We run delivery robots for supermarkets and pharmacies, on ordinary pavements among people. We need a small battery-driven sidewalk delivery robot that shop staff load and the customer unloads.

1. Carry 15 kg in a closed cargo room of at least 32 litres.
2. Drive at 6 km/h and work 6 hours on one charge of our fleet battery: 36 V, 650 Wh, 120 x 220 x 104 mm without its handle, 3.9 kg, with an upright guide rib 34 mm wide on one 220 x 104 mm face and 20 mm on the opposite one. Staff change it without tools, and must not be able to fit it the wrong way round.
3. Climb a 15 % ramp fully laden, and stay put on it with the power off.
4. At most 800 mm long and 650 mm wide. It must turn round on a pavement 900 mm wide.
5. Keep 110 mm of ground clearance under the laden body between the wheels. Take 400 N upward at one wheel, and come down 100 mm kerbs laden.
6. The lid opens by itself within 5 seconds and doesn't hurt a trapped hand. Locked, it resists 340 N of prying; open, it survives a 100 N push. Staff can unlock it with a flat battery.
7. A warning lamp at least 950 mm above the ground, which survives being knocked.
8. At most 50 kg empty, for a lift by two people.
9. House our perception kit: a 100 x 100 mm computer (12 V, 25 W) and six 30 mm cameras that together look all round.
10. Rain and splash to IP54.
11. A punctured tyre is replaced without opening the drive.
12. 150 robots a year, at a works cost of 7,500 euros without the perception kit. The maker is a small machine-building shop: 60,000 euros for all tooling, and two fitters with hand tools.

# The design

**What the pavement asks**

I aim at 42 kg empty, but size the drive for 47 kg plus the 15 kg payload: 62 kg, or 152 N a wheel. A 15 % ramp then pulls with 62 x 9.81 x 0.148 = 90 N, and rolling at 2 % adds 12 N. The other governing cases are the turn within 900 mm, the kerb, and a stranger prying at the lid.

**Turning within 900 mm**

A steered front axle is the usual answer. With a 385 mm wheelbase and 40 degrees of lock, the rear axle's centre runs on a radius of 385 / tan 40 = 459 mm. The outer hub, 294 mm further out, needs a circle of 1.5 m. So the wheels stay parallel and the robot steers by skidding, turning about its own middle. The tyres sweep a circle of about 800 mm, and the tip of the mast's cloth pennant one of 815 mm.

Two driven wheels would need 102 N x 0.128 m / 2 = 6.5 N m each on the ramp; four need 3.3 N m. I drive all four.

**Motors that bear the skid**

Each 256 mm wheel has a gearless outer-rotor motor in its hub, rated 5.6 N m with a 20 N m peak. At 6 km/h it turns at 124 rpm. A laden turn on dry paving (friction 0.8) takes 0.8 x 152 N x 385/600 x 0.128 m = 10 N m a wheel, and more where the load is uneven. That is above the rating, so turning is a short duty, and each driver cuts its current as the winding warms. A geared hub would bear it continuously, but brings four gear sets to wear and seal.

The stator sits on a hollow C45 axle, 16 mm where the arm clamps it. A 400 N kerb load acts 53 mm from the clamp: 21 N m, about 65 MPa at the axle's flat. Two 6203 bearings carry the hub. Rim, tyre and an eight-spoke star unbolt from the hub's outer side, so a puncture never opens the motor.

**Standing still without power**

All four wheels have spring-applied brakes of 12 N m: 48 / 0.128 = 375 N against 90 N on the ramp. Two at the rear would hold 187 N, which is torque enough, but they lack grip: nose down, with the centre of gravity assumed 300 mm high, the rear tyres would need a friction of about 0.39. Wet slabs may give less, and 62 kg would slide among people. With four brakes the tyres need only 0.15. The price is two more units, 1.7 kg and 10 W to hold them off. The main board releases them in pairs, as all four at once would draw 5.1 A through its 5 A fuse. Ice gives about 0.1, so in frost the robot would have to keep off ramps, which the buyer has yet to be asked. At an emergency stop the front brakes add to the drag of the shorted motors. With the same assumed height, the empty robot pitches over its nose at 42 x 9.81 x 0.193 / 0.3 = 265 N on the front tyres. The brakes give 187 N, so 5 N m of drag from each front motor is enough. That drag must be worked out and limited by the drivers before release, then tested downhill.

**Keeping four wheels down**

On a rigid frame, uneven slabs would leave one wheel idle. Four milled 6061 bell-crank arms pivot near the middle, each against a coil spring lying above the pivots. The spring gives 53 N/mm; through levers of 40 and 115 mm that is 6.4 N/mm at the wheel, so the payload sinks the robot by 6 mm. Empty, a wheel can rise 27 mm and drop 6 mm. A screw with a ball end sets the ride height, and the spring's cup rocks on it, so the arm's swing bends the spring less.

The pivot pin is 16 mm with an 8.5 mm bore. At 400 N, the moment 94 mm in from the tyre's middle is 38 N m, on 370 mm3: about 100 MPa. A laden kerb drop is far harsher, at an estimated 460 MPa with the bolt's preload, so the pin is 420 stainless bought quenched and tempered.

**A folded spine**

A welded tube frame would need jigs and straightening. Instead, one 3 mm 5052 sheet is folded to a hat section. The battery stands in it between two rails with unlike slots, so it goes in one way round. The four motor drivers sit on its walls through gap pads and use it as their heat sink. Above it, a flat deck and four posts carry the rim frame that holds lid, latch and cameras.

**Shells on a small tooling budget**

An injection mould the size of the tub could swallow the whole tooling budget. Hull, tub, sensor band and lid are therefore thermoformed, which asks for draft and round corners. Front and rear fascias share a tool, as do the two lamp visors. The small lamp housings and eye holders are printed. The cargo liner is moulded bead foam, about 36 litres inside.

A turning sensor head would see all round from one place, but it stands exposed. Six fixed cameras look out of the band instead: front, rear and four corners.

**A lid that gives way**

The hinge axis lies under the lid's front edge. A 200 N screw actuator beside the liner lifts the lid. The lid's weight, an estimated 11 N m, needs 11 / 0.087 m = 126 N at the start. The 170 mm stroke takes 4.3 s at 40 mm/s.

A push of 100 N at the open lid's edge would put 100 x 0.68 / 0.097 = 700 N on a rigid drive. This one has a friction brake that slips at 250 N, so 32 to 46 N at the lid's edge, besides the lid's own weight, moves it. Past the open end the rod meets its stop: 100 N at the edge, 1.26 m up, makes 126 N m, but the empty robot tips at 42 x 9.81 x 0.18 = 74 N m, or 95 sideways. The lid must yield before that in both directions, but only when open, or its hinges could be pried apart; how has to be worked out. On closing, the actuator pulls with 50 N at most, and the gasket is a sensing edge that cuts the pull. A 4 mm aluminium brace leads the force to the hinges, past the plastic panel.

A servo turns a steel claw through a striker. The claw's arc is centred on its shaft, so prying doesn't turn it back. With no power, a cam lock in the rear wall turns the claw by hand.

**Leads, water and air**

Motor leads leave through the hollow axles, climb the arms and loop above them to plugs in the hull's sides. No lead hangs under the belly. The tub's floor rises 6 mm round the battery hatch, so water runs past it to the drains. A filtered fan in the hull's floor cools the electronics.

**Building and mending**

Chassis, rails, drivers and trays come first, then the hull from below. Each side's suspension is built on its tie plate with slack springs, bolted on and then preloaded. Wheels, deck, tub, actuator and band follow; then the finished lid is hung, and the fan, filters and mast go on last. To change the battery, staff lift out the liner and undo six thumb screws. Fan and filters unscrew from below.

**Check against the brief**

- Payload and volume: 15 kg bends the hatch under the liner at 147 N x 247 mm / 8 / 651 mm3 = 7 MPa, and 36 litres exceed 32; met.
- Speed: 6 km/h takes 124 of the motor's 150 rpm; met.
- Six hours: 105 W x 6 h = 630 of 650 Wh; 3 % to spare is too little to call it met on a budget that assumes mostly level ground. Hills and many turns are to be tested.
- Battery change: no tools, one way round; met.
- Ramp: climbing met, at 3.3 of 5.6 N m. Holding is met on torque; grip on wet ramps is to be tested, and on ice it isn't met, which stays open until the buyer answers.
- Size: 720 mm over the stop button's guard, 588 mm over the hub caps; met. Turning circle 800 mm, or 815 mm with the pennant; met.
- Clearance: about 128 mm laden, under the filter screws; met under the body. Close beside the wheels the arms' ends hang to about 102 mm, and brakes and hubs lower still; the buyer must say whether the 110 mm applies there too.
- Kerbs: 400 N gives low stresses in axle and pivot pin, 65 and 100 MPa against yield points of about 305 and 600; the whole path and the laden drop are to be tested.
- Lid: 4.3 s, or 4.5 s with the claw's turn; met at 36 V, to be tested on a nearly empty battery, which slows the actuator. Trapped hand: to be tested. A 100 N push past the open end or sideways: not met, as the robot tips.
- Prying: 340 N isn't shown yet. Claw shaft, latch bracket and the brass posts between them are to be worked out; the rest of the path, above all the plastic lid panel and its bonds, is to be tested. Unlocking without power: the key turns the claw by 48 degrees, and 40 free the lid; met.
- Lamp: its lens starts at about 1,065 mm, on a glass-fibre mast with a spring base; height met, knocks to be tested.
- Mass: 42 kg aimed at, perhaps 47; to be weighed.
- Perception kit: housed; the overlap of the views is to be tested.
- IP54: to be tested.
- Puncture: met.
- Cost: neither works cost nor tooling is costed; both must be before release. Thermoformed shells, shared tools and the folded chassis serve it; the front brakes don't.
- Assembly: whether hand tools do for the press fits has to be tried.

**What comes next**

The lid of the model below can't yet yield past its open end or sideways. That, the drag of the shorted motors, the proof against prying, the costing and the trials of the brakes hold up its release.

1. Work out and limit the motors' drag, then try wet ramps, emergency stops downhill and six hours' work.
2. Find how the lid can yield, then push it.
3. Work out the latch's strength and the costs, and ask the buyer about frost and the clearance beside the wheels.

design.py (build123d, millimetres) builds the pieces and their assembly, and ends with product, the parts list, where each made piece names the folder of its shop programs. Its other words: bodies: what moves as one, the first standing still; joins: how the copies of a body hold; joints: a tree, each at 0 in the pose drawn; stops: copies that meet at the end of a range; loops: pins that close a linkage; rolls: how it runs on the floor; springs: their two ends; cables: drawn only; order: each copy with the way it comes from, and how far; show: about six seconds of the product at work; along: threaded on before the wire is fixed; carries: the load of its use; yearly: how many are made in a year; spec: the ratings, loads, sizes and flows of such a product; drives: what moves each axis; tools: tool points with their payload. Part 1 of 4:

FILE: design.py
"""Four-wheeled sidewalk delivery robot. The nose points to -x; the robot's left side is -y."""

import functools
import math

from build123d import *


# ---- Running gear
TYRE_D, TYRE_W = 256, 42
WHEELBASE, TRACK = 385, 460
AXLE_Z = TYRE_D / 2
RIM_R, RIM_IN_R, BEAD_R, WELL_R, RIM_W, WELL_W = 94, 80, 88.9, 84, 28, 11  # the bead seat of a 7 inch tyre
SPOKES, SPOKE_W, SPOKE_TIP_W, STAR_T, STAR_RING_R = 8, 6.5, 10, 8, 60
STAR_PCR, STAR_THREAD = 56.5, (3, 7)  # spokes, rim and tyre unbolt from the motor as one
VALVE_D, VALVE_ANGLE, VALVE_R, VALVE_REACH = 8.5, 180 / SPOKES, 70, 28  # a bent Schrader valve, whose mouth points outboard between two spokes
SPOKE_SINK, RIM_TAPE_T = 0.2, 0.3  # the countersunk heads lie under the floor of the well
HUB_R, HUB_FLANGE_R, HUB_BORE_R = 53, 57, 50
HUB_MOUTH, HUB_FACE = -27, 56  # along the axle, outboard from the tyre's middle
CAP_R, CAP_SEAT_R, CAP_H = 17, 15, 8
COVER_T, COVER_SCREWS, COVER_PCR, COVER_THREAD, SPOKE_THREAD = 3, 6, 53.5, (3, 8), (4, 10)
STACK, WINDING = (-18, 34), 4  # stator 90 x 52, 27 slots, in a ring of 30 magnets
STATOR_R, STATOR_SEAT_R, STATOR_SEAT = 45, 11, (6, 22)
KEY_W, KEY_L, KEY_DEPTH = 6, 14, 3.5  # DIN 6885 A
BEARING_RI, BEARING_RO, BEARING_W = 8.5, 20, 12  # 6203
BEARING_SEAT_R = BEARING_RO - 0.01  # N7, as the outer rings turn
INNER_BEARING_Z, OUTER_BEARING_Z, WAVE_H = -28, 40, 0.9  # the inboard bearing locates; the outboard one floats on a wave washer
SEAL_R, SEAL_W, SEAL_Z = 15, 7, -38  # shaft seal 17 x 30 x 7
BRAKE_SQUARE, BRAKE_R, BRAKE_T, BRAKE_PCR, BRAKE_PLATE_T = 35, 47, 19, 42.5, 3
BRAKE_BACK, BRAKE_NOSE_R, BRAKE_DISC_R, RELEASE_D, RELEASE_R = 11, 37, 33, 8, (32, 55)  # the nose carries a V-ring; the release spindle lies between these radii
AXLE_SEAT_R, AXLE_END, AXLE_FLAT, AXLE_BORE, AXLE_BORE_END = 8, -78, 6.5, 8, 0
FLAT_PLAY, AXLE_SLOT, AXLE_SLOT_W = 0.2, (-14, 4), 7  # the lead's way out to the stator
AXLE_RECESS, AXLE_CHAMFER, AXLE_GLAND_L = (10, 10), 1, 10  # across and deep: the gland is sunk in the axle, so that the lead turns up close to the arm
MOTOR_LEAD_D, MOTOR_LEAD_BEND, LEAD_CORNER, LEAD_END = 5.5, 3.2, (0, -8), (20, 5.8)  # the bend's radius in diameters; places as (radius, z)

# ---- Suspension: four bell-crank arms, each on a coil spring
PIVOT_X, PIVOT_Z, PIVOT_D, PIVOT_COLLAR_D, PIVOT_SPIGOT_D, PIVOT_BORE = 77.5, 188, 16, 25, 12, 8.5
ARM_Y, ARM_T, ARM_W, ARM_TIP_W = 166, 22, 32, 40
ARM_L = math.hypot(WHEELBASE / 2 - PIVOT_X, PIVOT_Z - AXLE_Z)
ARM_ANGLE = math.degrees(math.atan2(PIVOT_Z - AXLE_Z, WHEELBASE / 2 - PIVOT_X))
ARM_BUSH = (16, 18, 12, 24)  # bore, outside, length, flange
SLEEVE_D, SLEEVE_SEAT, SLEEVE_L, SLEEVE_PROUD = 25, 22, 38, 0.5  # pressed into the arm, it spreads the bushes
DAMPER_RING, DAMPER_H, DAMPER_SHIM_T = (24, 17), 1.5, 1  # a wave spring presses both bush flanges with 200 N: 0.8 N m of friction damps the arm
SLEEVE_Y = ARM_Y + ARM_T / 2 + SLEEVE_PROUD
ARM_TIP, CLAMP_T = AXLE_FLAT - 0.5, 10
CLAMP_HOLES = [(u, v) for u in (-14, 14) for v in (-5, 5)]
BRAKE_BOLT, TOOLING_HOLE = 70, 50  # from the axle, along the arm
HORN_H, HORN_TOP, HORN_X = 40, 52, (-2, 14)
STOP_R, STOP_HOLE_D, STOP_SLEEVE_D, STOP_PIN_D = 36, 22, 12, 8
STOP_PIN_SEAT, STOP_PIN_L, STOP_PIN_LEAD = STOP_PIN_D - 0.03, 30, 1.6  # a hardened dowel pin, ISO 8734
STOP_SWING = math.degrees(2 * math.asin((STOP_HOLE_D - STOP_SLEEVE_D) / 4 / STOP_R))  # half the travel
DROOP = 3.2  # degrees: empty, each wheel can drop 6 mm and rise 27; the payload sinks it by 6, and it then meets the bump stops at 2 g
SPRING_WIRE, SPRING_D, SPRING_COILS, SPRING_FREE = 4, 23, 7, 58.4  # 53 N/mm: 180 N carry the empty robot, and 60 N keep the spring seated at the rebound stop
PRELOAD_D, PRELOAD_SCREW, PRELOAD_SPARE, CUP_T = 8, 40, 10, 3  # the spring goes in slack; this screw sets the ride height, and a nut locks it
CUP_BORE, CUP_CONE, CUP_REACH = 11, 118, 6  # the screw's ball end reaches so far into the cup and bears in a greased cone, so the cup rocks as the arm swings
CUP_APEX = CUP_REACH + PRELOAD_D / 2 * (1 / math.sin(math.radians(CUP_CONE / 2)) - 1)
CUP_DEPTH = CUP_APEX - CUP_BORE / 2 / math.tan(math.radians(CUP_CONE / 2))
SEAT_T, SEAT_PIN_D, BLOCK_W, BLOCK_H, BLOCK_SCREW = 2, 6, 15, 30, 9
SPRING_Z = PIVOT_Z + HORN_H
CUP_X = HORN_X[1] + PRELOAD_SPARE - PRELOAD_SCREW + CUP_REACH
SPRING_L = PIVOT_X + CUP_X - CUP_T - BLOCK_W / 2 - SEAT_T
TIE_T, TIE_Y, PIVOT_WASHER_T = 10, SLEEVE_Y + 1, 4
BLOCK_L, BLOCK_THREAD, MEMBER_THREAD = 22, (5, 11), (8, 26)  # a thread is its size and depth
CLAMP_THREAD = (5, 13)
LEAD_CLIP_AT, LEAD_CLIP_THREAD = 58, (5, 11)  # on the arm's back, from the axle
P_CLIP_D, P_CLIP_W, P_CLIP_T, P_CLIP_BEND, P_CLIP_GAP = 5, 12, 0.8, 1.5, 0.2  # its bore; the band's width, thickness and bend; the gap between its legs
P_CLIP_HOLE, P_CLIP_HX, P_CLIP_END, P_CLIP_WASHER = 5.3, 11.5, 17.5, (10, 5.3, 1)  # the screw and the legs' end stand so far from the lead
P_CLIP_LINER, P_CLIP_WIDE, P_CLIP_RUN, P_CLIP_ARC = 1.5, 14.4, 3.6, 272  # the rubber's thickness and width, and how far it goes along the leg and round the loop
P_CLIP_Z = P_CLIP_D / 2 + P_CLIP_LINER + P_CLIP_T
LEAD_STAND_OFF, LEAD_CLIMB, LEAD_RUN_IN = 9, (16, 22), 16  # the motor's lead turns so far inboard of the axle, climbs so far along and up the arm, and lines up so far ahead of its clip
LEAD_LOOP, BRAKE_LOOP, BRAKE_OUTLET = (43, 39), (35, 48), 40  # how far each loop's two corners stand from its lower and its upper hold; the brake's lead leaves so many degrees above level

# ---- Shells. A row is z, half length, half width, corner radius, and the radii to which ends and sides bulge.
BODY_X = 19
WALL, LID_WALL, TRIM_T, BOND = 3, 2.7, 2, 0.1
END_BULGE, SIDE_BULGE = 1000, 6000
TUB_Z, TUB_TOP, TUB_PLAN, TUB_DRAFT, TUB_EDGE = 305, 530, (333, 248, 96), 1.5, 8
BAND_Z, BAND_TOP, BAND_INSET, BAND_DRAFT, BAND_EDGE = 521, 598, 5.4, 6.5, 5
HULL_Z, HULL_TOP = 148, 303
HULL_ROWS = [(HULL_Z, 180, 133, 50), (152, 194, 141, 55), (165, 212, 145, 60), (205, 250, 147, 62), (240, 277, 151, 64), (262, 285, 166, 66), (283, 289, 195, 68), (TUB_Z, 293, 228, 70)]
LID_ROWS = [(595, 344.5, 257.5, 104.5), (611, 343, 256, 103), (621, 337, 250, 100), (630, 321, 235, 96), (645, 276, 199, 88, 900, 5000), (660, 205, 146, 70, 700, 3500), (669, 122, 86, 46, 400, 2000), (673, 50, 35, 20, 160, 800)]
FASCIA_Z, FASCIA_TOP, FASCIA_BACK = 300, 523, -272
EYE_Y, EYE_Z, EYE_W, EYE_H, EYE_T = 60, 468, 46, 54, 3
EYE_TAPE_T, EYE_GAP = 1, 0.6  # foam tape takes up the wall's curve behind the flat eye
EYE_PORT_D, EYE_HOLDER_D, EYE_HOLDER_T, EYE_SCREW = 36, 54, 8, 22.5
LAMP_Z, LAMP_H, LAMP_Y = 277, 20, (9, 112)
VISOR_H, VISOR_BACK, VISOR_ENDS = 34, -218, (28, 5)  # its ends are rounded, far more below than above
LAMP_PORT, LAMP_LENS, HOUSING, HOUSING_BACK = (236, 27), (231, 25), (246, 38), -262
LAMP_SCREWS = [(y, z) for y in (-65, 65) for z in (-15, 15)]
WINDOW_Z, WINDOW_H, END_WINDOW_W, CORNER_WINDOW_W, WINDOW_LAP = 571, 32, 146, 98, 3.5
BEZEL_W, BEZEL_T = 5, 1.5
SONAR_Y, SONAR_Z, SONAR_D = 96, 566, 16
SIDE_SONAR = (-70, 580)
MAST_X, MAST_Z, MAST_RAKE, MAST_D, MAST_L = 66, 562, 6, 8, 456
FOOT_W, FOOT_H, FOOT_REACH, FOOT_SOCKET, FOOT_SCREW = 36, 32, 40, 31, 12
SOCKET_THREAD, FOOT_THREAD, FOOT_PORT_D, FOOT_PORT_DROP = (10, 18), (4, 9), 8, 6
PENNANT_H, PENNANT_L, PENNANT_DROP, PENNANT_T, PENNANT_AT = 142, 200, 10, 0.5, 345
BEACON_D, BEACON_H = 24, 32
MAST_SPRING_H, MAST_SPRING_SOCKET, MAST_SEAT_D, LEAD_BORE, LENS_BORE = 52, 18, MAST_D + 0.1, 4.5, (18, 23)
PENNANT_SLEEVE = 300  # degrees round the mast

# ---- Chassis and frame
SHEET, THIN = 3, 2
CHASSIS_Y, CHASSIS_BASE_X, CHASSIS_X, CHASSIS_KNEE, FLANGE_Y = 132, 135, 212, (190, 220), 161  # past the knee, the walls end above the motors' sockets
CHASSIS_Z, DECK_Z = HULL_Z + WALL, TUB_Z - SHEET
DECK_PLAN = (284, 211, 62)
DECK_SCREWS = [(x, y) for x in (-200, -100, 100, 200) for y in (-149, 149)]
HULL_SCREWS = [(x, y) for x in (-98, 98) for y in (-80, 0, 80)]
TUB_SCREWS = [(x, y) for x in (-170, 0, 170) for y in (-190, 190)]
TAPPING_PILOT = 1.9  # for 2.2 mm tapping screws
POSTS, POST_D = [(x, y) for x in (-263, 263) for y in (-112, 112)], 16
POST_THREAD, POST_HEAD_ROOM, RIM_T = (6, 16), 13, 4
RIM_Z = BAND_TOP - WALL - RIM_T
FLOOR_OPENING, UPSTAND, UPSTAND_H = (412, 288, 10), (444, 320, 26), 6  # the tub's floor rises round its opening, so that rain runs past the hatch to the drains
PIVOT_GROMMET = (32, 24, 38)  # hole, bore, flange
MOTOR_SOCKET, SOCKET_HOLE, SOCKET_DROP, SOCKET_MOUTH = (205, 205, 145), 16.5, 14, (10, 18)  # in the hull's side behind each tyre: x, z, and the angle from the robot's end up to its M12 mouth
MOTOR_LAND, BRAKE_LAND, LAND_RAMP = (26, 2.5), (16, 1), 15  # flats formed in the hull, across and deep, on which the sockets seal; their ramps draw out of the tool
PLUG_D, PLUG_REACH = 14.5, 50  # the plug passes the 17 mm bores of hub cover and brake
BRAKE_SOCKET, BRAKE_SOCKET_HOLE, BRAKE_PLUG, BRAKE_LEAD_D = (228, 230, -30), 10.2, (17.5, 24), 3.5  # M8 A-coded, beside the motors' sockets; the plug's lead leaves so far from the hull and so far from its axis
DECK_GLANDS, GLAND_HOLE, GLAND_BORE, GLAND_FLATS = [(x, 38) for x in (-250, 250)], 32.5, 20, 36  # M32; the trunks pass the hole with their plugs on
AIR_X, AIR_D, FAN, FAN_PITCH, FILTER_T = 143, 56, (60, 15), 50, 8  # air comes in through the front of the floor, and leaves with any water through the rear
AIR_PLATE, AIR_PLATE_PITCH = (70, 94, 4), (36, 80)  # fan and filters sit on plates that unscrew from below
TRAY_Z, TRAY_X, TRAY_L, TRAY_FLANGE, TRAY_SCREW_X, TRAY_SCREW_Z = 216, 150, 120, 21, 42, 229
BATTERY, BATTERY_RIBS, HANDLE_TOP = (120, 220, 104), (34, 20), 308  # 10s7p of 18650 cells; its front rib is the wider, so it goes in one way only
RAIL_X, RAIL_FOOT, RAIL_H, RAIL_L = 60.5, 110, 45, 200
HATCH_OPENING, HATCH, HATCH_GAP, HATCH_TAPE, PAD_T = (416, 224), (434, 310, 21), 2, (6, 3), 12  # it uncovers battery, fuse, boards and computer
LINER_X = 8
HATCH_SCREWS = [(LINER_X + x, y) for x in (-165, 0, 165) for y in (-123.5, 123.5)]  # centred under the liner, which fits either way round
HATCH_Z, HATCH_STANDOFF_D, HATCH_THREAD = TUB_Z + UPSTAND_H + WALL + HATCH_GAP, 7.1, (4, 6.5)
LINER_Z = HATCH_Z + SHEET
STANDOFF, PCB_T = 8, 1.6
DRIVER_SIZE, DRIVER_X, DRIVER_Z = (104, 52), 150, 265
MAIN_SIZE, MAIN_Y = (116, 108), -48
COMPUTER_SIZE, COMPUTER_Y = (100, 100), -45
LAMP_BOARD_SIZE, EYE_BOARD_D = (200, 38), 54
DRIVER_PLUGS = {"supply": (-46, 0), "motor": (0, -9.35), "can": (47, -7)}
MAIN_PLUGS = {"supply": (-40, 47), "front left brake": (-28, 48), "front right brake": (-16, 48), "rear right brake": (-2, 48), "rear left brake": (10, 48), "contactor": (22, 48), "can": (38, 48), "power trunk": (50, 13), "signal trunk": (50, -16), "tail lamp": (36, -48),
              "headlamp": (-36, -48), "fan": (-20, -48), "front trunk": (-52, -26), "computer": (-51, 0)}
LAMP_PLUG, EYE_PLUG, BATTERY_SOCKET = (-85.5, 0), (0, 0), (25, 84)
BOARD_EDGE = 4  # from a board's edge to its screws
MODEM_AT, MODEM_PITCH = (0, 55), 92
CONTACTOR_AT, CONTACTOR_PITCH = (34, 67), 58
FUSE_AT, FUSE_PITCH = (-40, 67), 60
BUS_AT, BUS_PITCH = (0, 19), 96
SPEAKER_X, VENT_AT, DRAINS = 314, (314, -70), [(312, y) for y in (-120, 120)]
CONTROLS_Z, KEY_Y, CHARGE_Y = 425, 70, -70
GUARD_D, GUARD_H, GUARD_T = 60, 44, 2  # the collar reaches past the stop button's head

# ---- Cargo room, lid and lock
LINER_PLAN, LINER_WALL, LINER_FLOOR, LINER_DRAFT = (456, 348, 50), 12, 14, 1.5
LINER_LIP, LINER_LIP_T, LINER_GRIP, LINER_GRIP_DROP = 5, 5, (90, 24, 7), 30  # the lip sheds rain past the gap; a finger recess in each end wall
PANEL_Z, PANEL_T, BRACE_T, NUT_PLATE = 608, 4, 4, (100, 70)
BRACE_W, BRACE_Y, BRACE_END, BRACE_LEG_W = 80, 244, 60, (90, 30)  # a leg runs back beside each flank of the lid's skin, and tapers from its root to its end
BRACE_BOND = 0.5  # the line of elastic glue under the brace
BRACE_Z = PANEL_Z + PANEL_T + BRACE_BOND
GASKET_X, GASKET_PLAN, GASKET_W, GASKET_H = 25, (280, 227, 62), 8, 12
EDGE_LEAD_AT = (GASKET_X + GASKET_PLAN[0] - 4.5, 36)  # the gasket is a sensing edge, whose lead leaves under it
PANEL_LAP, PANEL_WING = 3, -185  # ahead of its wings the panel ends just past the gasket, which leaves room for fingers by the hinges
HINGE_X, HINGE_Z, HINGE_Y, LID_OPEN = -316, 587, 82, 85  # the axis lies under the lid's front edge, which therefore keeps 20 mm from the band at every angle
LEAF_W, LEAF_T, LEAF_L, KNUCKLE_R, LEAF_SCREWS = 24, 7, 53, 5.5, [(u, v) for u in (33, 47) for v in (-6, 6)]
LID_ARM_T, LID_ARM_L, LID_ARM_SCREWS = 8, 112, [(u, v) for u in (86, 104) for v in (-6, 6)]  # these screws lie inside the gasket, those of the leaves inside the band
PIN_D, SMALL_BUSH, HINGE_BUSH = 5, (5, 7, 5, 9.5), (5, 7, 12, 9.5)
HINGE_PIN_L, HINGE_PIN_SEAT, HINGE_BORE, HINGE_PLAY = 36, 10, 13, 0.2  # the pin is pressed flush into the leaf and ends in the arm's blind bore: it can be neither gripped nor driven out
CLEVIS, CLEVIS_WALL, CLEVIS_PIN_H, CLEVIS_SCREW = (30, 20, 32), 5, 25, 9
RAM_Y, RAM_FOOT, RAM_HEAD = 193, (60, TUB_Z + CLEVIS_PIN_H), (-190, PANEL_Z - CLEVIS_PIN_H)
RAM_L, RAM_CASE_L = math.dist(RAM_FOOT, RAM_HEAD), 325
RAM_SLOT = (-168, RAM_Y + 0.5, 80, 28)
LATCH_Y, LATCH_Z, LATCH_X, LATCH_W, LATCH_SCREW, LATCH_OPEN = -54, 560, 283, 52, 18, 60
LATCH_POST_L, LATCH_POST_DROP, BRIDGE_T = 20, 12, 4
CLAW_T, CLAW_R, CLAW_W, CLAW_SEAT_D, CLAW_FLATS = 3, 26.3, 9, 8, 6.4
CLAW_ROOT, CLAW_TIP, CLAW_RAMP = 126, 56, 30  # degrees; the claw is clear of the striker after 40
CLAW_TAKE_UP, CLAW_MAGNET_AT, CLAW_MAGNET = 5, (-14.5, -25), (6, 10)  # the ramp catches a lid that stands so high; the magnet faces a Hall switch only when the claw is home
FINGER_R, FINGER_W, FINGER_L = 52, 10, 70  # the claw's tail, bent back to the lock
LOCK_AT, LOCK_REST, LOCK_TURN, LOCK_D, LOCK_FLATS, LOCK_L, LOCK_CAM = (LATCH_Y + 16, LATCH_Z - 80), 145, 90, 19, 16, 20, (45, 16, 2)  # with no power, the key turns the claw by 48 degrees
SPLINE_D, SPLINE_TEETH, SPLINE_DEPTH, SOCKET_D, SOCKET_DEPTH = 5.9, 25, 0.25, 6, 3.3  # the 25-tooth spline of a standard servo
CLAW_X = LATCH_X - LATCH_POST_L + 1.3
STRIKER_W, STRIKER_BAR, STRIKER_FLANGE, STRIKER_SCREW = 24, (580, 586), 24, (6, 14)
STRIKER_X = CLAW_X + CLAW_T / 2
LATCH_SLOT = (STRIKER_X, LATCH_Y, 28, 40)
SERVO_HOLES = [(u, v) for u in (-34.85, 14.65) for v in (-5, 5)]  # standard servo, 49.5 x 10
CAMERA_BACK, BRACKET_W, BRACKET_FLANGE, BRACKET_SCREW, CAMERA_SCREW = 22, 50, 19, (20, 12), 11
GNSS_AT, LTE_Y, LTE_Z = (-265, -140), 140, 440
CAMERA_HUB_AT, FRONT_STRIP_AT, REAR_STRIP_AT = (-268, -35), (-275, 78), (282, -42)

BUTTON_HEADS = {3: (5.7, 1.65, 2), 4: (7.6, 2.2, 2.5), 5: (9.5, 2.75, 3), 6: (10.5, 3.3, 4)}  # ISO 7380: head, height, key
SUNK_HEAD = (8.96, 2.48, 2.5)  # ISO 10642 M4: head, height, key
CAP_HEADS = {3: (5.5, 2.5), 5: (8.5, 4), 8: (13, 6)}  # ISO 4762: head, key
CLINCH = {4: (5.4, 7.9, 2), 5: (6.4, 8.7, 2), 6: (8.7, 11, 4)}  # shank, body, height
STANDOFF_D = 4.2
CLEARANCE = {3: 3.4, 4: 4.5, 5: 5.5, 6: 6.6, 8: 9}
UP = (Align.CENTER, Align.CENTER, Align.MIN)
DOWN = (Align.CENTER, Align.CENTER, Align.MAX)
SIDES = (-1, 1)
CORNERS = [(i, j) for i in SIDES for j in SIDES]


# ---------------------------------------------------------------- Outlines and skins
def tan(angle):
    return math.tan(math.radians(angle))


def polar(r, angle):
    return r * math.cos(math.radians(angle)), r * math.sin(math.radians(angle))


def frame(origin, z, x=None):
    """A place by its origin, the way its z points and, where that matters, its x."""
    return (Plane(origin, x_dir=x, z_dir=z) if x else Plane(origin, z_dir=z)).location


def outline(points, plane=Plane.XY):
    """A face inside the corners (u, v) or (u, v, radius)."""
    corners, marks = [Vector(*p[:2]) for p in points], []
    for k, here in enumerate(corners):
        a, b = (corners[k - 1] - here).normalized(), (corners[(k + 1) % len(corners)] - here).normalized()
        r, half = points[k][2] if len(points[k]) > 2 else 0, math.acos(max(-1, min(1, a.dot(b)))) / 2
        marks.append([here + a * (r / math.tan(half)), here + (a + b).normalized() * (r / math.sin(half) - r), here + b * (r / math.tan(half))] if r else [here])
    edges = []
    for last, mark in zip(marks[-1:] + marks, marks):
        if (mark[0] - last[-1]).length > 1e-6:
            edges.append(Edge.make_line(last[-1], mark[0]))
        if len(mark) == 3:
            edges.append(Edge.make_three_point_arc(*mark))
    face = Face(Wire(edges))
    return (face if face.normal_at().Z > 0 else -face).moved(plane.location)


def section(points):
    """Half a section (radius, z) to revolve about z."""
    return outline(points, Plane.XZ)


def plan_corner(a, b, r, end=END_BULGE, side=SIDE_BULGE):
    """The centre of a plan's corner arc, and where the arc meets the end and the side."""
    p, q = Vector(a - end, 0), Vector(0, b - side)
    u, v, d = end - r, side - r, (q - p).length
    e, s = (q - p) / d, (u * u - v * v + d * d) / (2 * d)
    c = p + e * s + Vector(-e.Y, e.X) * math.sqrt(u * u - s * s)
    return c, c + (c - p).normalized() * r, c + (c - q).normalized() * r


def plan(z, a, b, r, end=END_BULGE, side=SIDE_BULGE):
    """The outline of eight arcs that all the shells share."""
    c, e, s = plan_corner(a, b, r, end, side)
    m = c + ((e + s) / 2 - c).normalized() * r
    quarter = [(a, 0), (e.X, e.Y), (m.X, m.Y), (s.X, s.Y)]
    half = quarter + [(0, b)] + [(-x, y) for x, y in quarter[:0:-1]]
    ring = [(x, y, z) for x, y in half + [(-x, -y) for x, y in half]]
    return Wire([Edge.make_three_point_arc(ring[k - 1], ring[k], ring[k + 1]) for k in range(0, 16, 2)])


def inset(sizes, by):
    return [v - by for v in (*sizes, END_BULGE, SIDE_BULGE)[:5]]


def tub_plan(z, depth=0):
    return inset(TUB_PLAN, (TUB_TOP - z) * tan(TUB_DRAFT) + depth)


def band_plan(z, depth=0):
    return inset(TUB_PLAN, BAND_INSET + (z - BAND_Z) * tan(BAND_DRAFT) + depth)


def drafted(sizes, z0, z1, depth=0, edge=0, at=0):
    """The body of the tub or band between two heights, depth under its skin, with the lower (0) or upper (-1) edge rounded."""
    body = Solid.make_loft([plan(z, *sizes(z, depth)) for z in (z0, z1)], ruled=True)
    return body.fillet(edge, body.edges().group_by(Axis.Z)[at]) if edge else body


def even(rows, step=10):
    """Rows at even steps, on curves that pass through the given ones and never overshoot them."""
    rows = [(*row, END_BULGE, SIDE_BULGE)[:6] for row in rows]
    steps = [math.hypot(q[0] - p[0], max(abs(q[1] - p[1]), abs(q[2] - p[2]))) for p, q in zip(rows, rows[1:])]
    rates = [[(v - u) / h for u, v in zip(p, q)] for p, q, h in zip(rows, rows[1:], steps)]
    slopes = [rates[0], *([2 * u * v / (u + v) if u * v > 0 else 0 for u, v in zip(p, q)] for p, q in zip(rates, rates[1:])), rates[-1]]
    out, count = [], round(sum(steps) / step)
    for i in range(count + 1):
        s, k = i * sum(steps) / count, 0
        while k < len(steps) - 1 and s > steps[k]:
            s, k = s - steps[k], k + 1
        t, h = s / steps[k], steps[k]
        out.append([(1 + 2 * t) * (1 - t) ** 2 * u + t * (1 - t) ** 2 * h * p + t * t * (3 - 2 * t) * v + t * t * (t - 1) * h * q for u, v, p, q in zip(rows[k], rows[k + 1], slopes[k], slopes[k + 1])])
    return out


def under(rows, depth):
    """The rows of a surface that lies depth under the given one; the rows run from the rim to the closed end."""
    def reach(row):
        c = plan_corner(*row[1:])[0]
        return row[1], row[2], (c.X + c.Y) / math.sqrt(2) + row[3]

    out, way = [], math.copysign(1, rows[-1][0] - rows[0][0])
    for k, row in enumerate(rows):
        p, q = rows[max(k - 1, 0)], rows[min(k + 1, len(rows) - 1)]
        leans = [math.atan2(abs(q[0] - p[0]), u - v) for u, v in zip(reach(p), reach(q))]
        sink = depth * (1 if k == len(rows) - 1 else math.cos(max(leans)) * min(k / 3, 1))
        a, b, diagonal = (v - (depth - sink * math.cos(t)) / math.sin(t) for v, t in zip(reach(row), leans))
        r = row[3]
        for _ in range(4):
            r += (reach([0, a, b, r, *row[4:]])[2] - diagonal) / 0.39
        out.append([row[0] - way * sink, a, b, r, *row[4:]])
    return out


@functools.cache
def hull_body(depth=0):
    return Solid.make_loft([plan(*row) for row in under(even(HULL_ROWS[::-1]), depth)])


@functools.cache
def lid_body(depth=0):
    return Solid.make_loft([plan(*row) for row in under(even(LID_ROWS, 5), depth)])


def zone(x0, x1, y0, y1, z0, z1):
    return Solid.make_box(x1 - x0, y1 - y0, z1 - z0, Plane((x0, y0, z0)))


def on_end(sizes, draft, way, y, z, depth=0):
    """A place on the front (-1) or rear (1) wall of the tub or band, about the body's middle: z points out of the wall, y up it."""
    a, _, _, end, _ = sizes(z, depth)
    out = Vector(way * math.sqrt(end**2 - y**2), y) / end
    return frame((way * (a - end) + out.X * end, y, z), out + Vector(0, 0, tan(draft)), (-out.Y, out.X, 0))


def on_tub(way, y, z, depth=0):
    return on_end(tub_plan, -TUB_DRAFT, way, y, z, depth)


def on_band(way, y, z, depth=0):
    return on_end(band_plan, BAND_DRAFT, way, y, z, depth)


def window_places():
    """The six camera windows about the body's middle, the two ends first: z points level out of the band, y up."""
    a, _, r, _, _ = sizes = band_plan(WINDOW_Z)
    c, e, s = plan_corner(*sizes)
    out = ((e + s) / 2 - c).normalized()
    spots = [((i * a, 0), (i, 0)) for i in SIDES] + [((i * (c.X + out.X * r), j * (c.Y + out.Y * r)), (i * out.X, j * out.Y)) for i, j in CORNERS]
    return [frame((*p, WINDOW_Z), (*n, 0), (-n[1], n[0], 0)) for p, n in spots]


def on_side(way, x, z):
    """A place on the left (-1) or right (1) wall of the band, about the body's middle: z points out of the wall, y up it."""
    _, b, _, _, side = band_plan(z)
    out = Vector(x, way * math.sqrt(side**2 - x**2)) / side
    return frame((x, way * (b - side) + out.Y * side, z), out + Vector(0, 0, tan(BAND_DRAFT)), (-out.Y, out.X, 0))


def mast_place():
    """The mast's foot on the band's left wall, about the body's middle: z runs up the mast, -y points out of the wall."""
    return on_side(-1, MAST_X - BODY_X, MAST_Z) * Rot(-90, 0, 0) * Rot(0, MAST_RAKE, 0) * Rot(BAND_DRAFT, 0, 0)


def spline_outline(d):
    return [polar(d / 2 - SPLINE_DEPTH * (k % 2), 180 * k / SPLINE_TEETH) for k in range(2 * SPLINE_TEETH)]


def board_holes(size):
    return [(i * (size[0] / 2 - BOARD_EDGE), j * (size[1] / 2 - BOARD_EDGE)) for i, j in CORNERS]


def angle_section(foot, leg, t):
    """A right-angle bend with its heel at the origin and an inside radius of one thickness."""
    return [(0, 0, 2 * t), (foot, 0), (foot, t), (t, t, t), (t, leg), (0, leg)]


BODY = Pos(BODY_X, 0, 0)
WINDOWS = window_places()
WINDOW_WIDTHS = [END_WINDOW_W] * 2 + [CORNER_WINDOW_W] * 4
SONARS = [on_band(i, j * SONAR_Y, SONAR_Z) for i, j in CORNERS] + [on_side(j, SIDE_SONAR[0] - BODY_X, SIDE_SONAR[1]) for j in SIDES]
EYES = [on_tub(-1, j * EYE_Y, EYE_Z) for j in SIDES]
CONTROLS = [(on_tub(1, 0, CONTROLS_Z), 22.5), (on_tub(1, KEY_Y, CONTROLS_Z), 22.5), (on_tub(1, CHARGE_Y, CONTROLS_Z), 16.5)]  # stop button, key switch, GX16 charging socket
TUB_HOLES = CONTROLS + [(eye, EYE_PORT_D) for eye in EYES] + [(on_tub(1, *LOCK_AT), LOCK_D + 1)]
FOOT = mast_place()
FOOT_WALL = FOOT * Rot(90 - BAND_DRAFT, 0, 0)  # z points out of the wall
FOOT_HOLES = [(FOOT_WALL * Pos(-FOOT_SCREW, 0), CLEARANCE[4]), (FOOT_WALL * Pos(FOOT_SCREW, 0), CLEARANCE[4]), (FOOT_WALL * Pos(0, -FOOT_PORT_DROP), FOOT_PORT_D)]
HINGE_SCREWS = [(HINGE_X + u, j * HINGE_Y + v) for j in SIDES for u, v in LEAF_SCREWS]
RIM_HOLES = [*HINGE_SCREWS, EDGE_LEAD_AT]
LID_ARM_Y = HINGE_Y + LEAF_W + 1 + HINGE_PLAY
LID_HINGE_SCREWS = [(HINGE_X + u, j * LID_ARM_Y + v) for j in SIDES for u, v in LID_ARM_SCREWS]
FOOT_CLEVIS_SCREWS = [(RAM_FOOT[0] + i * CLEVIS_SCREW, RAM_Y) for i in SIDES]
HEAD_CLEVIS_SCREWS = [(RAM_HEAD[0] + i * CLEVIS_SCREW, RAM_Y) for i in SIDES]
STRIKER_SCREWS = [(STRIKER_X + i * STRIKER_SCREW[0], LATCH_Y - SHEET / 2 + STRIKER_SCREW[1]) for i in SIDES]
LATCH_SCREWS = [(LATCH_X + BRACKET_SCREW[1], LATCH_Y + j * LATCH_SCREW) for j in SIDES]
BRACKET_SCREWS = [tuple((BODY * w * Pos(i * BRACKET_SCREW[0], 0, -CAMERA_BACK - BRACKET_SCREW[1])).position)[:2] for w in WINDOWS for i in SIDES]
DRIVER_POSTS = [(i * DRIVER_X + u, DRIVER_Z + v) for i in SIDES for u, v in board_holes(DRIVER_SIZE)]
TRAY_SCREWS = [(i * TRAY_X + k * TRAY_SCREW_X, TRAY_SCREW_Z) for i, k in CORNERS]
FRONT_POSTS = [(u, COMPUTER_Y + v) for u, v in board_holes(COMPUTER_SIZE)]
REAR_POSTS = [(u, MAIN_Y + v) for u, v in board_holes(MAIN_SIZE)]
FRONT_NUTS = [(MODEM_AT[0] + i * MODEM_PITCH / 2, MODEM_AT[1]) for i in SIDES]
REAR_NUTS = [(x, y + j * pitch / 2) for (x, y), pitch in ((CONTACTOR_AT, CONTACTOR_PITCH), (FUSE_AT, FUSE_PITCH)) for j in SIDES] + [(BUS_AT[0] + i * BUS_PITCH / 2, BUS_AT[1]) for i in SIDES]
SPEAKER_HOLES = [(SPEAKER_X, 0)] + [(SPEAKER_X + polar(9, a)[0], polar(9, a)[1]) for a in range(0, 360, 60)]
STOP_PIN = tuple(Vector(PIVOT_X, PIVOT_Z) + Vector(*polar(STOP_R, STOP_SWING - DROOP - ARM_ANGLE)))[:2]
AIR_PORTS = [(i * AIR_X, 0) for i in SIDES]
FAN_HOLES = [(u * FAN_PITCH / 2, v * FAN_PITCH / 2) for u, v in CORNERS]
AIR_PLATE_HOLES = [(u * AIR_PLATE_PITCH[0] / 2, v * AIR_PLATE_PITCH[1] / 2) for u, v in CORNERS]
AIR_SCREWS = [(x + u, v) for x, _ in AIR_PORTS for u, v in AIR_PLATE_HOLES]
BRAKE_HOLES = [polar(BRAKE_PCR, a) for a in (45, 135, 225, 315)]
COVER_HOLES = [polar(COVER_PCR, 360 * k / COVER_SCREWS) for k in range(COVER_SCREWS)]
STAR_HOLES = [polar(STAR_PCR, 360 * k / SPOKES) for k in range(SPOKES)]
ARM_FACES = (ARM_Y - ARM_T / 2 - TRACK / 2, ARM_Y + ARM_T / 2 - TRACK / 2)  # along the axle


# ---------------------------------------------------------------- Shells: thermoformed, then trimmed and drilled
def lamp_port():
    with BuildSketch(Plane.YZ) as port:
        with Locations((0, LAMP_Z)):
            RectangleRounded(*LAMP_PORT, 4)
    return port.sketch


def air_ports():
    with BuildSketch() as ports:
        with Locations(*AIR_PORTS):
            RectangleRounded(FAN[0] + 2, FAN[0] + 2, 4)  # the fan drops out through it
    return ports.sketch


def hull_form(depth=0):
    """The hull's body with a flat land for each socket"""
    with BuildPart() as form:
        add(hull_body(depth))
        for places, (d, sink) in ((ELBOWS, MOTOR_LAND), (BRAKE_PLUGS, BRAKE_LAND)):
            with Locations(*within(lifted(places, depth), FLIP)):
                Cone(d / 2, d / 2 + 2 * sink / tan(LAND_RAMP), 2 * sink, align=UP, mode=Mode.SUBTRACT)
    return form.part.solid()


def make_hull():
    with BuildPart() as hull:
        add(hull_form() & zone(-400, 400, -300, 300, 0, HULL_TOP))
        add(hull_form(WALL), mode=Mode.SUBTRACT)
        extrude(lamp_port(), amount=400, both=True, mode=Mode.SUBTRACT)
        with BuildSketch(Plane.XZ):  # the pivot pins pass here
            with Locations(*[(i * PIVOT_X, PIVOT_Z) for i in SIDES]):
                Circle(PIVOT_GROMMET[0] / 2)
        extrude(amount=300, both=True, mode=Mode.SUBTRACT)
        with BuildSketch(Plane.XY.offset(HULL_Z - 1)):
            with Locations(*HULL_SCREWS):
                Circle(CLEARANCE[5] / 2)
            with Locations(*AIR_SCREWS):
                Circle(CLEARANCE[4] / 2)
        extrude(amount=WALL + 2, mode=Mode.SUBTRACT)
        extrude(Pos(0, 0, HULL_Z - 1) * air_ports(), amount=WALL + 2, mode=Mode.SUBTRACT)
        for places, d in ((ELBOWS, SOCKET_HOLE), (BRAKE_PLUGS, BRAKE_SOCKET_HOLE)):
            with Locations(*places):
                Cylinder(d / 2, 4 * WALL, mode=Mode.SUBTRACT)
    return hull.part


def visor_openings():
    with BuildSketch(Plane.YZ) as openings:
        with Locations(*[(j * sum(LAMP_Y) / 2, LAMP_Z) for j in SIDES]):
            RectangleRounded(LAMP_Y[1] - LAMP_Y[0], LAMP_H, 9)
    return openings.sketch


def visor_side():
    low, high = LAMP_Z - VISOR_H / 2, LAMP_Z + VISOR_H / 2
    return outline([(-400, low), (VISOR_BACK, low, VISOR_ENDS[0]), (VISOR_BACK, high, VISOR_ENDS[1]), (-400, high)], Plane.XZ)


def make_visor():
    with BuildPart() as visor:
        extrude(visor_side(), amount=300, both=True)
        add(hull_body(-BOND - TRIM_T), mode=Mode.INTERSECT)
        add(hull_body(-BOND), mode=Mode.SUBTRACT)
        extrude(visor_openings(), amount=-400, mode=Mode.SUBTRACT)
    return visor.part


def make_lamp_lens():
    w, h = (size / 2 for size in LAMP_LENS)
    with BuildPart() as lens:
        add(hull_body() & zone(-400, VISOR_BACK, -w, w, LAMP_Z - h, LAMP_Z + h))
        add(hull_body(TRIM_T), mode=Mode.SUBTRACT)
    return lens.part


def make_lamp_housing():
    with BuildPart() as housing:
        with BuildSketch(Plane.YZ.offset(HOUSING_BACK)):
            with Locations((0, LAMP_Z)):
                RectangleRounded(*HOUSING, 4)
                RectangleRounded(LAMP_BOARD_SIZE[0] - 6, LAMP_H, 3, mode=Mode.SUBTRACT)
        extrude(amount=-40)
        add(hull_body(WALL + BOND), mode=Mode.INTERSECT)
        with BuildSketch(Plane.YZ.offset(HOUSING_BACK)):
            with Locations(*[(y, LAMP_Z + z) for y, z in LAMP_SCREWS]):
                Circle(TAPPING_PILOT / 2)
        extrude(amount=-7, mode=Mode.SUBTRACT)
    return housing.part


def tub_body(top, depth=0):
    """The tub up to a height, depth under its skin."""
    length, width, radius = UPSTAND
    grown, z = depth * tan(45 / 2), TUB_Z + depth
    with BuildPart() as body:
        add(drafted(tub_plan, z, top, depth, TUB_EDGE - depth))
        with BuildSketch(Plane((-BODY_X, 0, z))):
            RectangleRounded(length + 2 * grown, width + 2 * grown, radius + grown)
        extrude(amount=UPSTAND_H, taper=45, mode=Mode.SUBTRACT)
        fillet(body.faces().filter_by(Plane.XY).sort_by(Axis.Z)[0].inner_wires()[0].edges(), 2 * WALL - depth)
        fillet(body.faces().filter_by(Plane.XY).sort_by(Axis.Z)[1].edges(), WALL + depth)
    return body.part


def tub_hatch_opening():
    with BuildSketch() as opening:
        with Locations((-BODY_X, 0)):
            RectangleRounded(*FLOOR_OPENING)
    return opening.sketch


def tub_floor_openings():
    with BuildSketch() as openings:
        with Locations((-BODY_X, 0)):
            with Locations((RAM_FOOT[0], RAM_Y)):
                RectangleRounded(CLEVIS[0] + 8, CLEVIS[1] + 8, 4)
            with Locations(*POSTS):
                Circle(POST_D / 2 + 1)
            with Locations(*DECK_GLANDS):
                Circle(GLAND_FLATS / 2 + 4)
            with Locations(*TUB_SCREWS):
                Circle(CLEARANCE[6] / 2)
            with Locations(*SPEAKER_HOLES, VENT_AT, *DRAINS):
                Circle(CLEARANCE[5] / 2)
    return openings.sketch


def make_tub():
    with BuildPart() as tub:
        add(tub_body(TUB_TOP))
        add(tub_body(TUB_TOP + 1, WALL), mode=Mode.SUBTRACT)
        extrude(Pos(0, 0, TUB_Z + UPSTAND_H - 1) * tub_hatch_opening(), amount=WALL + 2, mode=Mode.SUBTRACT)
        extrude(Pos(0, 0, TUB_Z - 1) * tub_floor_openings(), amount=WALL + 2, mode=Mode.SUBTRACT)
        for place, d in TUB_HOLES:
            with Locations(place):
                Cylinder(d / 2, 4 * WALL, mode=Mode.SUBTRACT)
    return tub.part


def eye_openings():
    with BuildSketch(Plane.YZ) as openings:
        with Locations(*[(j * EYE_Y, EYE_Z) for j in SIDES]):
            SlotOverall(EYE_H + 0.5, EYE_W + 0.5, rotation=90)
    return openings.sketch


def lock_hole():
    """The cam lock's standard cut-out, whose flats keep the barrel from turning"""
    with BuildSketch() as hole:
        Circle(LOCK_D / 2 + 0.25)
        Rectangle(2 * LOCK_D, LOCK_FLATS + 0.5, mode=Mode.INTERSECT)
    return hole.sketch


def control_openings():
    """Round the stop button, key switch and charging socket, and for the lock, as the fascia has them before it is turned to the rear"""
    with BuildSketch(Plane.YZ) as openings:
        for y, z, d in ((0, CONTROLS_Z, GUARD_D + 3), (KEY_Y, CONTROLS_Z, 34), (CHARGE_Y, CONTROLS_Z, 24)):
            with Locations((-y, z)):
                Circle(d / 2)
        with Locations((-LOCK_AT[0], LOCK_AT[1])):
            add(lock_hole(), rotation=180 - LOCK_REST)
    return openings.sketch


def make_fascia(openings):
    with BuildPart() as fascia:
        add(drafted(tub_plan, FASCIA_Z, FASCIA_TOP, -BOND - TRIM_T) & zone(-400, FASCIA_BACK - BODY_X, -300, 300, 0, 700))
        add(drafted(tub_plan, FASCIA_Z - 1, FASCIA_TOP + 1, -BOND), mode=Mode.SUBTRACT)
        extrude(openings, amount=-400, mode=Mode.SUBTRACT)
    return fascia.part


def make_eye():
    with BuildPart() as eye:
        with BuildSketch():
            SlotOverall(EYE_H, EYE_W, rotation=90)
        extrude(amount=EYE_T)
    return eye.part


def make_eye_tape():
    with BuildPart() as tape:
        with BuildSketch():
            SlotOverall(EYE_H, EYE_W, rotation=90)
            Circle(EYE_PORT_D / 2, mode=Mode.SUBTRACT)
        extrude(amount=EYE_TAPE_T)
    return tape.part


def make_eye_holder():
    with BuildPart() as holder:
        Cylinder(EYE_HOLDER_D / 2, EYE_HOLDER_T, align=UP)
        Cylinder(EYE_PORT_D / 2, EYE_HOLDER_T, align=UP, mode=Mode.SUBTRACT)
        with Locations(*[(i * EYE_SCREW, 0) for i in SIDES]):
            Cylinder(TAPPING_PILOT / 2, EYE_HOLDER_T - 1.6, align=UP, mode=Mode.SUBTRACT)
    return holder.part


def rim_openings(post_d, small=RIM_HOLES):
    """What passes through both the band's top and the rim frame under it; the heads of the posts' screws bear on the frame."""
    with BuildSketch() as openings:
        with Locations((-BODY_X, 0)):
            with Locations((LINER_X, 0)):
                RectangleRounded(LINER_PLAN[0] + 2, LINER_PLAN[1] + 2, LINER_PLAN[2] + 1)
            for x, y, length, width in (RAM_SLOT, LATCH_SLOT):
                with Locations((x, y)):
                    RectangleRounded(length, width, 4)
            with Locations(*POSTS):
                Circle(post_d / 2)
            with Locations(GNSS_AT):
                Circle(CLEARANCE[6] / 2)
            for place in small:
                with Locations(place):
                    Circle(CLEARANCE[4] / 2)
    return openings.sketch


def make_band():
    with BuildPart() as band:
        add(drafted(band_plan, BAND_Z, BAND_TOP, 0, BAND_EDGE, -1))
        add(drafted(band_plan, BAND_Z - 1, BAND_TOP - WALL, WALL, BAND_EDGE - WALL, -1), mode=Mode.SUBTRACT)
        extrude(Pos(0, 0, BAND_TOP + 1) * rim_openings(POST_HEAD_ROOM), amount=-WALL - 2, mode=Mode.SUBTRACT)
        for place, width in zip(WINDOWS, WINDOW_WIDTHS):
            with BuildSketch(Plane(place).offset(5)):
                SlotOverall(width, WINDOW_H)
            extrude(amount=-35, mode=Mode.SUBTRACT)
        for place, d in FOOT_HOLES + [(sonar, SONAR_D) for sonar in SONARS]:
            with Locations(place):
                Cylinder(d / 2, 4 * WALL, mode=Mode.SUBTRACT)
    return band.part


def window_skin(k, depth):
    """The band's body, depth under its inside, as window k sees it."""
    return drafted(band_plan, BAND_Z, BAND_TOP + 20, WALL + BOND + depth).moved(WINDOWS[k].inverse())


def make_window(k):
    """A pane that is bonded behind the band: 0 for the two ends, 2 for the four corners."""
    w, h = WINDOW_WIDTHS[k] / 2 + WINDOW_LAP, WINDOW_H / 2 + WINDOW_LAP
    with BuildPart() as window:
        add(window_skin(k, 0) & zone(-w, w, -h, h, -40, 10))
        add(window_skin(k, TRIM_T), mode=Mode.SUBTRACT)
    return window.part


def make_lid():
    with BuildPart() as lid:
        add(lid_body())
        add(lid_body(LID_WALL), mode=Mode.SUBTRACT)
    return lid.part

def make_lid_panel():
    edge = (lid_body(LID_WALL + BOND) & zone(-400, 400, -300, 300, PANEL_Z + PANEL_T, 700)).bounding_box().max
    with BuildPart() as panel:
        with BuildSketch():
            add(Face(plan(0, edge.X, edge.Y, LID_ROWS[1][3] - LID_WALL)))
            with Locations((-BODY_X, 0)):
                with Locations((PANEL_WING, 0)):
                    Rectangle(edge.X, 3 * edge.Y, align=(Align.MAX, Align.CENTER), mode=Mode.SUBTRACT)
                with Locations((GASKET_X, 0)):
                    add(Face(plan(0, *inset(GASKET_PLAN, -PANEL_LAP))))
                with Locations(*HEAD_CLEVIS_SCREWS, *STRIKER_SCREWS):
                    Circle(CLEARANCE[4] / 2, mode=Mode.SUBTRACT)
                with Locations(*LID_HINGE_SCREWS):  # their heads bear on the brace
                    Circle(BUTTON_HEADS[4][0] / 2 + 0.7, mode=Mode.SUBTRACT)
        extrude(amount=PANEL_T)
    return panel.part


def make_lid_brace():
    """Lies on the lid panel. Its bar leads the actuator's force to the hinges, and its legs carry the lid by its flanks"""
    front, wing = HINGE_X + 70, PANEL_WING + 2
    (x, _), y, (root, tip) = RAM_HEAD, RAM_Y + 19, BRACE_LEG_W
    half = [(front, LID_ARM_Y + 40, 30), (x - 22, y, 20), (wing, y + 10, 8), (wing, BRACE_Y, 8), (BRACE_END, BRACE_Y, 8), (BRACE_END, BRACE_Y - tip, 8), (front + BRACE_W, BRACE_Y - root, 60)]
    with BuildPart() as brace:
        with BuildSketch():
            add(outline(half + [(u, -v, r) for u, v, r in half[::-1]]))
            with Locations(*LID_HINGE_SCREWS):
                Circle(CLEARANCE[4] / 2, mode=Mode.SUBTRACT)
            with Locations(*HEAD_CLEVIS_SCREWS):
                Circle(CLINCH[4][0] / 2, mode=Mode.SUBTRACT)
        extrude(amount=BRACE_T)
    return brace.part


def make_nut_plate():
    """Spreads the striker's pull over the lid panel"""
    with BuildPart() as plate:
        with BuildSketch():
            RectangleRounded(*NUT_PLATE, 15)
            with Locations(*[(i * STRIKER_SCREW[0], 0) for i in SIDES]):
                Circle(2, mode=Mode.SUBTRACT)  # tapped M4
        extrude(amount=BRACE_T)
    return plate.part


def liner_body(depth=0):
    """The liner's outside, or with depth the cargo room."""
    z0, z1 = (LINER_FLOOR, BAND_TOP - LINER_Z + LINER_LIP_T + 1) if depth else (0, BAND_TOP - LINER_Z)
    with BuildPart() as body:
        for z in (z0, z1):
            by = depth + (BAND_TOP - LINER_Z - z) * tan(LINER_DRAFT)
            with BuildSketch(Plane.XY.offset(z)):
                RectangleRounded(LINER_PLAN[0] - 2 * by, LINER_PLAN[1] - 2 * by, LINER_PLAN[2] - by)
        loft(ruled=True)
        fillet(body.edges().group_by(Axis.Z)[0], 6)
    return body.part


def cargo_room():
    """With the two finger recesses, off which the soft foam strips."""
    length, height, depth = LINER_GRIP
    wall = LINER_PLAN[0] / 2 - LINER_WALL - LINER_GRIP_DROP * tan(LINER_DRAFT)
    with BuildPart() as room:
        add(liner_body(LINER_WALL))
        with BuildSketch(*[Plane((i * (wall - 1), 0, BAND_TOP - LINER_Z - LINER_GRIP_DROP), (0, 1, 0), (i, 0, 0)) for i in SIDES]):
            SlotOverall(length, height)
        extrude(amount=depth + 1, taper=20)
    return room.part


def make_liner():  # expanded polypropylene
    with BuildPart() as liner:
        add(liner_body())
        with BuildSketch(Plane.XY.offset(BAND_TOP - LINER_Z + LINER_LIP_T)):
            RectangleRounded(LINER_PLAN[0] + 2 * LINER_LIP, LINER_PLAN[1] + 2 * LINER_LIP, LINER_PLAN[2] + LINER_LIP)
        extrude(amount=-LINER_LIP_T, taper=LINER_DRAFT)
        add(cargo_room(), mode=Mode.SUBTRACT)
        with Locations(*[(x - LINER_X, y) for x, y in HATCH_SCREWS]):  # over the hatch's thumb screws
            Cone(14, 12, 5, align=UP, mode=Mode.SUBTRACT)
    return liner.part


# ---------------------------------------------------------------- Chassis and frame
def make_chassis():
    t, inner = SHEET, CHASSIS_Y - SHEET
    half = [(CHASSIS_Y, CHASSIS_Z, 2 * t), (CHASSIS_Y, DECK_Z - t, t), (FLANGE_Y, DECK_Z - t), (FLANGE_Y, DECK_Z), (inner, DECK_Z, 2 * t), (inner, CHASSIS_Z + t, t)]
    side = [(CHASSIS_BASE_X, CHASSIS_Z - 1), (CHASSIS_BASE_X, CHASSIS_Z + 14), (*CHASSIS_KNEE, 8), (CHASSIS_X, CHASSIS_KNEE[1], 8), (CHASSIS_X, DECK_Z + 1)]
    with BuildPart() as chassis:
        extrude(outline(half + [(-y, *rest) for y, *rest in half[::-1]], Plane.YZ), amount=CHASSIS_X + 1, both=True)
        extrude(outline(side + [(-x, *rest) for x, *rest in side[::-1]], Plane.XZ), amount=FLANGE_Y + 1, both=True, mode=Mode.INTERSECT)
        with BuildSketch(Plane.XY.offset(CHASSIS_Z)):  # fingers for the nuts of the air plates
            with Locations(*AIR_PORTS):
                RectangleRounded(AIR_PLATE_PITCH[0] + 15, AIR_PLATE_PITCH[1] + 15, 4)
        extrude(amount=t)
        with BuildSketch(Plane.XZ):
            with Locations(*[(i * PIVOT_X, PIVOT_Z) for i in SIDES]):
                Circle(PIVOT_SPIGOT_D / 2 + 0.1)
            with Locations(*DRIVER_POSTS):
                Circle(STANDOFF_D / 2)
            with Locations(*TRAY_SCREWS):
                Circle(CLEARANCE[4] / 2)
        extrude(amount=CHASSIS_Y + 1, both=True, mode=Mode.SUBTRACT)
        with BuildSketch():
            with Locations(*HULL_SCREWS):
                Circle(CLEARANCE[5] / 2)
            with Locations(*DECK_SCREWS):
                Circle(CLINCH[5][0] / 2)
            with Locations(*AIR_SCREWS):
                Circle(CLINCH[4][0] / 2)
            with Locations(*AIR_PORTS):  # round the fan and the outlet
                RectangleRounded(FAN[0] + 4, FAN[0] + 4, 4)
        extrude(amount=TUB_Z, mode=Mode.SUBTRACT)
    return chassis.part


def make_air_plate():
    length, width, t = AIR_PLATE
    with BuildPart() as plate:
        with BuildSketch():
            RectangleRounded(length, width, 6)
            Circle(AIR_D / 2, mode=Mode.SUBTRACT)
            with Locations(*AIR_PLATE_HOLES):
                Circle(CLEARANCE[4] / 2, mode=Mode.SUBTRACT)
            with Locations(*FAN_HOLES):
                Circle(2, mode=Mode.SUBTRACT)  # tapped M4
        extrude(amount=t)
    return plate.part


def make_cross_member():
    length = 2 * (CHASSIS_Y - SHEET)
    with BuildPart() as member:
        Cylinder(PIVOT_COLLAR_D / 2, length)
        with Locations(*[frame((0, 0, j * length / 2), (0, 0, j)) for j in SIDES]):
            tapped(*MEMBER_THREAD)
    return member.part


def make_battery_rail(rib):
    with BuildPart() as rail:
        extrude(outline(angle_section(RAIL_FOOT - RAIL_X, RAIL_H, THIN), Plane.XZ), amount=RAIL_L / 2, both=True)
        with Locations(*[(x - RAIL_X, y) for x, y in HULL_SCREWS if x > 0]):
            Cylinder(CLINCH[5][0] / 2, THIN, align=UP, mode=Mode.SUBTRACT)
        w = rib / 2 + 0.5  # the battery's rib slides down this slot
        extrude(outline([(-w, 14, 2), (w, 14, 2), (w, RAIL_H - 6), (w + 4, RAIL_H), (-w - 4, RAIL_H), (-w, RAIL_H - 6)], Plane.YZ), amount=THIN, mode=Mode.SUBTRACT)
    return rail.part


def make_tray(posts, nuts):
    t, y = THIN, CHASSIS_Y - SHEET
    half = [(y, 0, 2 * t), (y, TRAY_FLANGE), (y - t, TRAY_FLANGE), (y - t, t, t)]
    with BuildPart() as tray:
        extrude(outline(half + [(-u, *rest) for u, *rest in half[::-1]], Plane.YZ), amount=TRAY_L / 2, both=True)
        with BuildSketch():
            with Locations(*posts):
                Circle(STANDOFF_D / 2)
            with Locations(*nuts):
                Circle(CLINCH[4][0] / 2)
        extrude(amount=t, mode=Mode.SUBTRACT)
        with BuildSketch(Plane.XZ):
            with Locations(*[(i * TRAY_SCREW_X, TRAY_SCREW_Z - TRAY_Z) for i in SIDES]):
                Circle(CLINCH[4][0] / 2)
        extrude(amount=y, both=True, mode=Mode.SUBTRACT)
    return tray.part


def make_deck():
    with BuildPart() as deck:
        with BuildSketch():
            add(Face(plan(0, *DECK_PLAN)))
            RectangleRounded(*HATCH_OPENING, 4, mode=Mode.SUBTRACT)
            for places, d in ((DECK_SCREWS, CLEARANCE[5]), (POSTS, CLEARANCE[6]), (TUB_SCREWS, CLINCH[6][0]), (DECK_GLANDS, GLAND_HOLE), (FOOT_CLEVIS_SCREWS, CLINCH[4][0]), (HATCH_SCREWS, HATCH_STANDOFF_D)):
                with Locations(*places):
                    Circle(d / 2, mode=Mode.SUBTRACT)
        extrude(amount=SHEET)
    return deck.part


def make_hatch():
    with BuildPart() as hatch:
        with BuildSketch():
            RectangleRounded(*HATCH)
            with Locations(*HATCH_SCREWS):
                Circle(CLEARANCE[4] / 2, mode=Mode.SUBTRACT)
        extrude(amount=SHEET)
    return hatch.part


def make_battery_pad():
    with BuildPart() as pad:
        with BuildSketch():
            RectangleRounded(40, 100, 5)
        extrude(amount=PAD_T)
    return pad.part


def make_post():
    with BuildPart() as post:
        Cylinder(POST_D / 2, RIM_Z - TUB_Z, align=UP)
        with Locations(frame((0, 0, 0), (0, 0, -1)), Pos(0, 0, RIM_Z - TUB_Z)):
            tapped(*POST_THREAD)
    return post.part


def make_rim_frame():
    with BuildPart() as rim:
        with BuildSketch():
            add(Face(plan(0, *band_plan(BAND_TOP, BAND_EDGE + 0.5))))
            add(rim_openings(CLEARANCE[6]), mode=Mode.SUBTRACT)
            with Locations((EDGE_LEAD_AT[0] - BODY_X, EDGE_LEAD_AT[1])):
                Circle(FOOT_PORT_D / 2, mode=Mode.SUBTRACT)  # for the seal round the sensing edge's lead
            with Locations(*[(x - BODY_X, y) for x, y in BRACKET_SCREWS + LATCH_SCREWS]):
                Circle(1.5, mode=Mode.SUBTRACT)  # tapped M3
        extrude(amount=RIM_T)
    return rim.part


def make_camera_bracket():
    """Hangs from the rim frame: z points down, x away from the window."""
    drop = RIM_Z - WINDOW_Z
    with BuildPart() as bracket:
        extrude(outline(angle_section(BRACKET_FLANGE, drop + 16, THIN), Plane.XZ), amount=BRACKET_W / 2, both=True)
        with Locations(*[(BRACKET_SCREW[1], j * BRACKET_SCREW[0]) for j in SIDES]):
            Cylinder(CLEARANCE[3] / 2, THIN, align=UP, mode=Mode.SUBTRACT)
        with BuildSketch(Plane.YZ):
            with Locations((0, drop)):
                Circle(7.2)  # pilots the lens barrel
            with Locations(*[(j * CAMERA_SCREW, drop + 5) for j in SIDES]):
                Circle(CLEARANCE[3] / 2)
        extrude(amount=THIN, mode=Mode.SUBTRACT)
    return bracket.part


def tapped(d, depth):
    """A blind tapped hole down from each current location, with the tap drill's run-out and point."""
    pitch = {3: 0.5, 4: 0.7, 5: 0.8, 6: 1, 8: 1.25, 10: 1.5}[d]
    core, end = round(d - pitch + 0.01, 1) / 2, depth + 3 * pitch
    add(Solid.revolve(section([(0, 0), (d / 2, 0), (d / 2, -depth), (core, -depth), (core, -end), (0, -end - 0.6 * core)]), 360, Axis.Z), mode=Mode.SUBTRACT)


# ---------------------------------------------------------------- Suspension
def arm_outline():
    """x runs from the pivot toward the wheel's end of the robot, y up."""
    def along(s, n, r):
        return (*(Vector(*polar(s, -ARM_ANGLE)) + Vector(*polar(n, 90 - ARM_ANGLE))),)[:2] + (r,)

    w, tip = ARM_W / 2, ARM_TIP_W / 2
    lower = [along(-w * tan(45 - ARM_ANGLE / 2), -w, w), along(ARM_L - 44, -w, 40), along(ARM_L - 22, -tip, 30), along(ARM_L + ARM_TIP, -tip, 1)]
    slot = [along(ARM_L + ARM_TIP, -AXLE_SEAT_R, 0.5), along(ARM_L - AXLE_SEAT_R, -AXLE_SEAT_R, AXLE_SEAT_R), along(ARM_L - AXLE_SEAT_R, AXLE_SEAT_R, AXLE_SEAT_R), along(ARM_L + ARM_TIP, AXLE_SEAT_R, 0.5)]
    upper = [along(ARM_L + ARM_TIP, tip, 1), along(ARM_L - 22, tip, 30), along(ARM_L - 44, w, 40), along((HORN_X[1] - polar(w, ARM_ANGLE)[1]) / polar(1, ARM_ANGLE)[0], w, 8)]
    horn = [(HORN_X[1], HORN_TOP, 3), (HORN_X[0], HORN_TOP, 3), (HORN_X[0], 22, 7), (-w, 13, 10)]
    return outline(lower + slot + upper + horn)


def arm_holes():
    """The sleeve's seat, the travel stop's window, the M5 thread of the brake's bolt, and a hole to hold the arm by on the mill."""
    return [((0, 0), SLEEVE_SEAT), (polar(STOP_R, -ARM_ANGLE), STOP_HOLE_D), (polar(ARM_L - BRAKE_BOLT, -ARM_ANGLE), 5), (polar(ARM_L - TOOLING_HOLE, -ARM_ANGLE), 4.2)]


ARM_END = Rot(0, 0, -ARM_ANGLE) * frame((ARM_L + ARM_TIP, 0, 0), (1, 0, 0), (0, 1, 0))
ARM_HORN = frame((HORN_X[1], HORN_H, 0), (1, 0, 0))
ARM_BACK = Rot(0, 0, -ARM_ANGLE) * frame((ARM_L - LEAD_CLIP_AT, ARM_W / 2, 0), (0, 1, 0), (1, 0, 0))
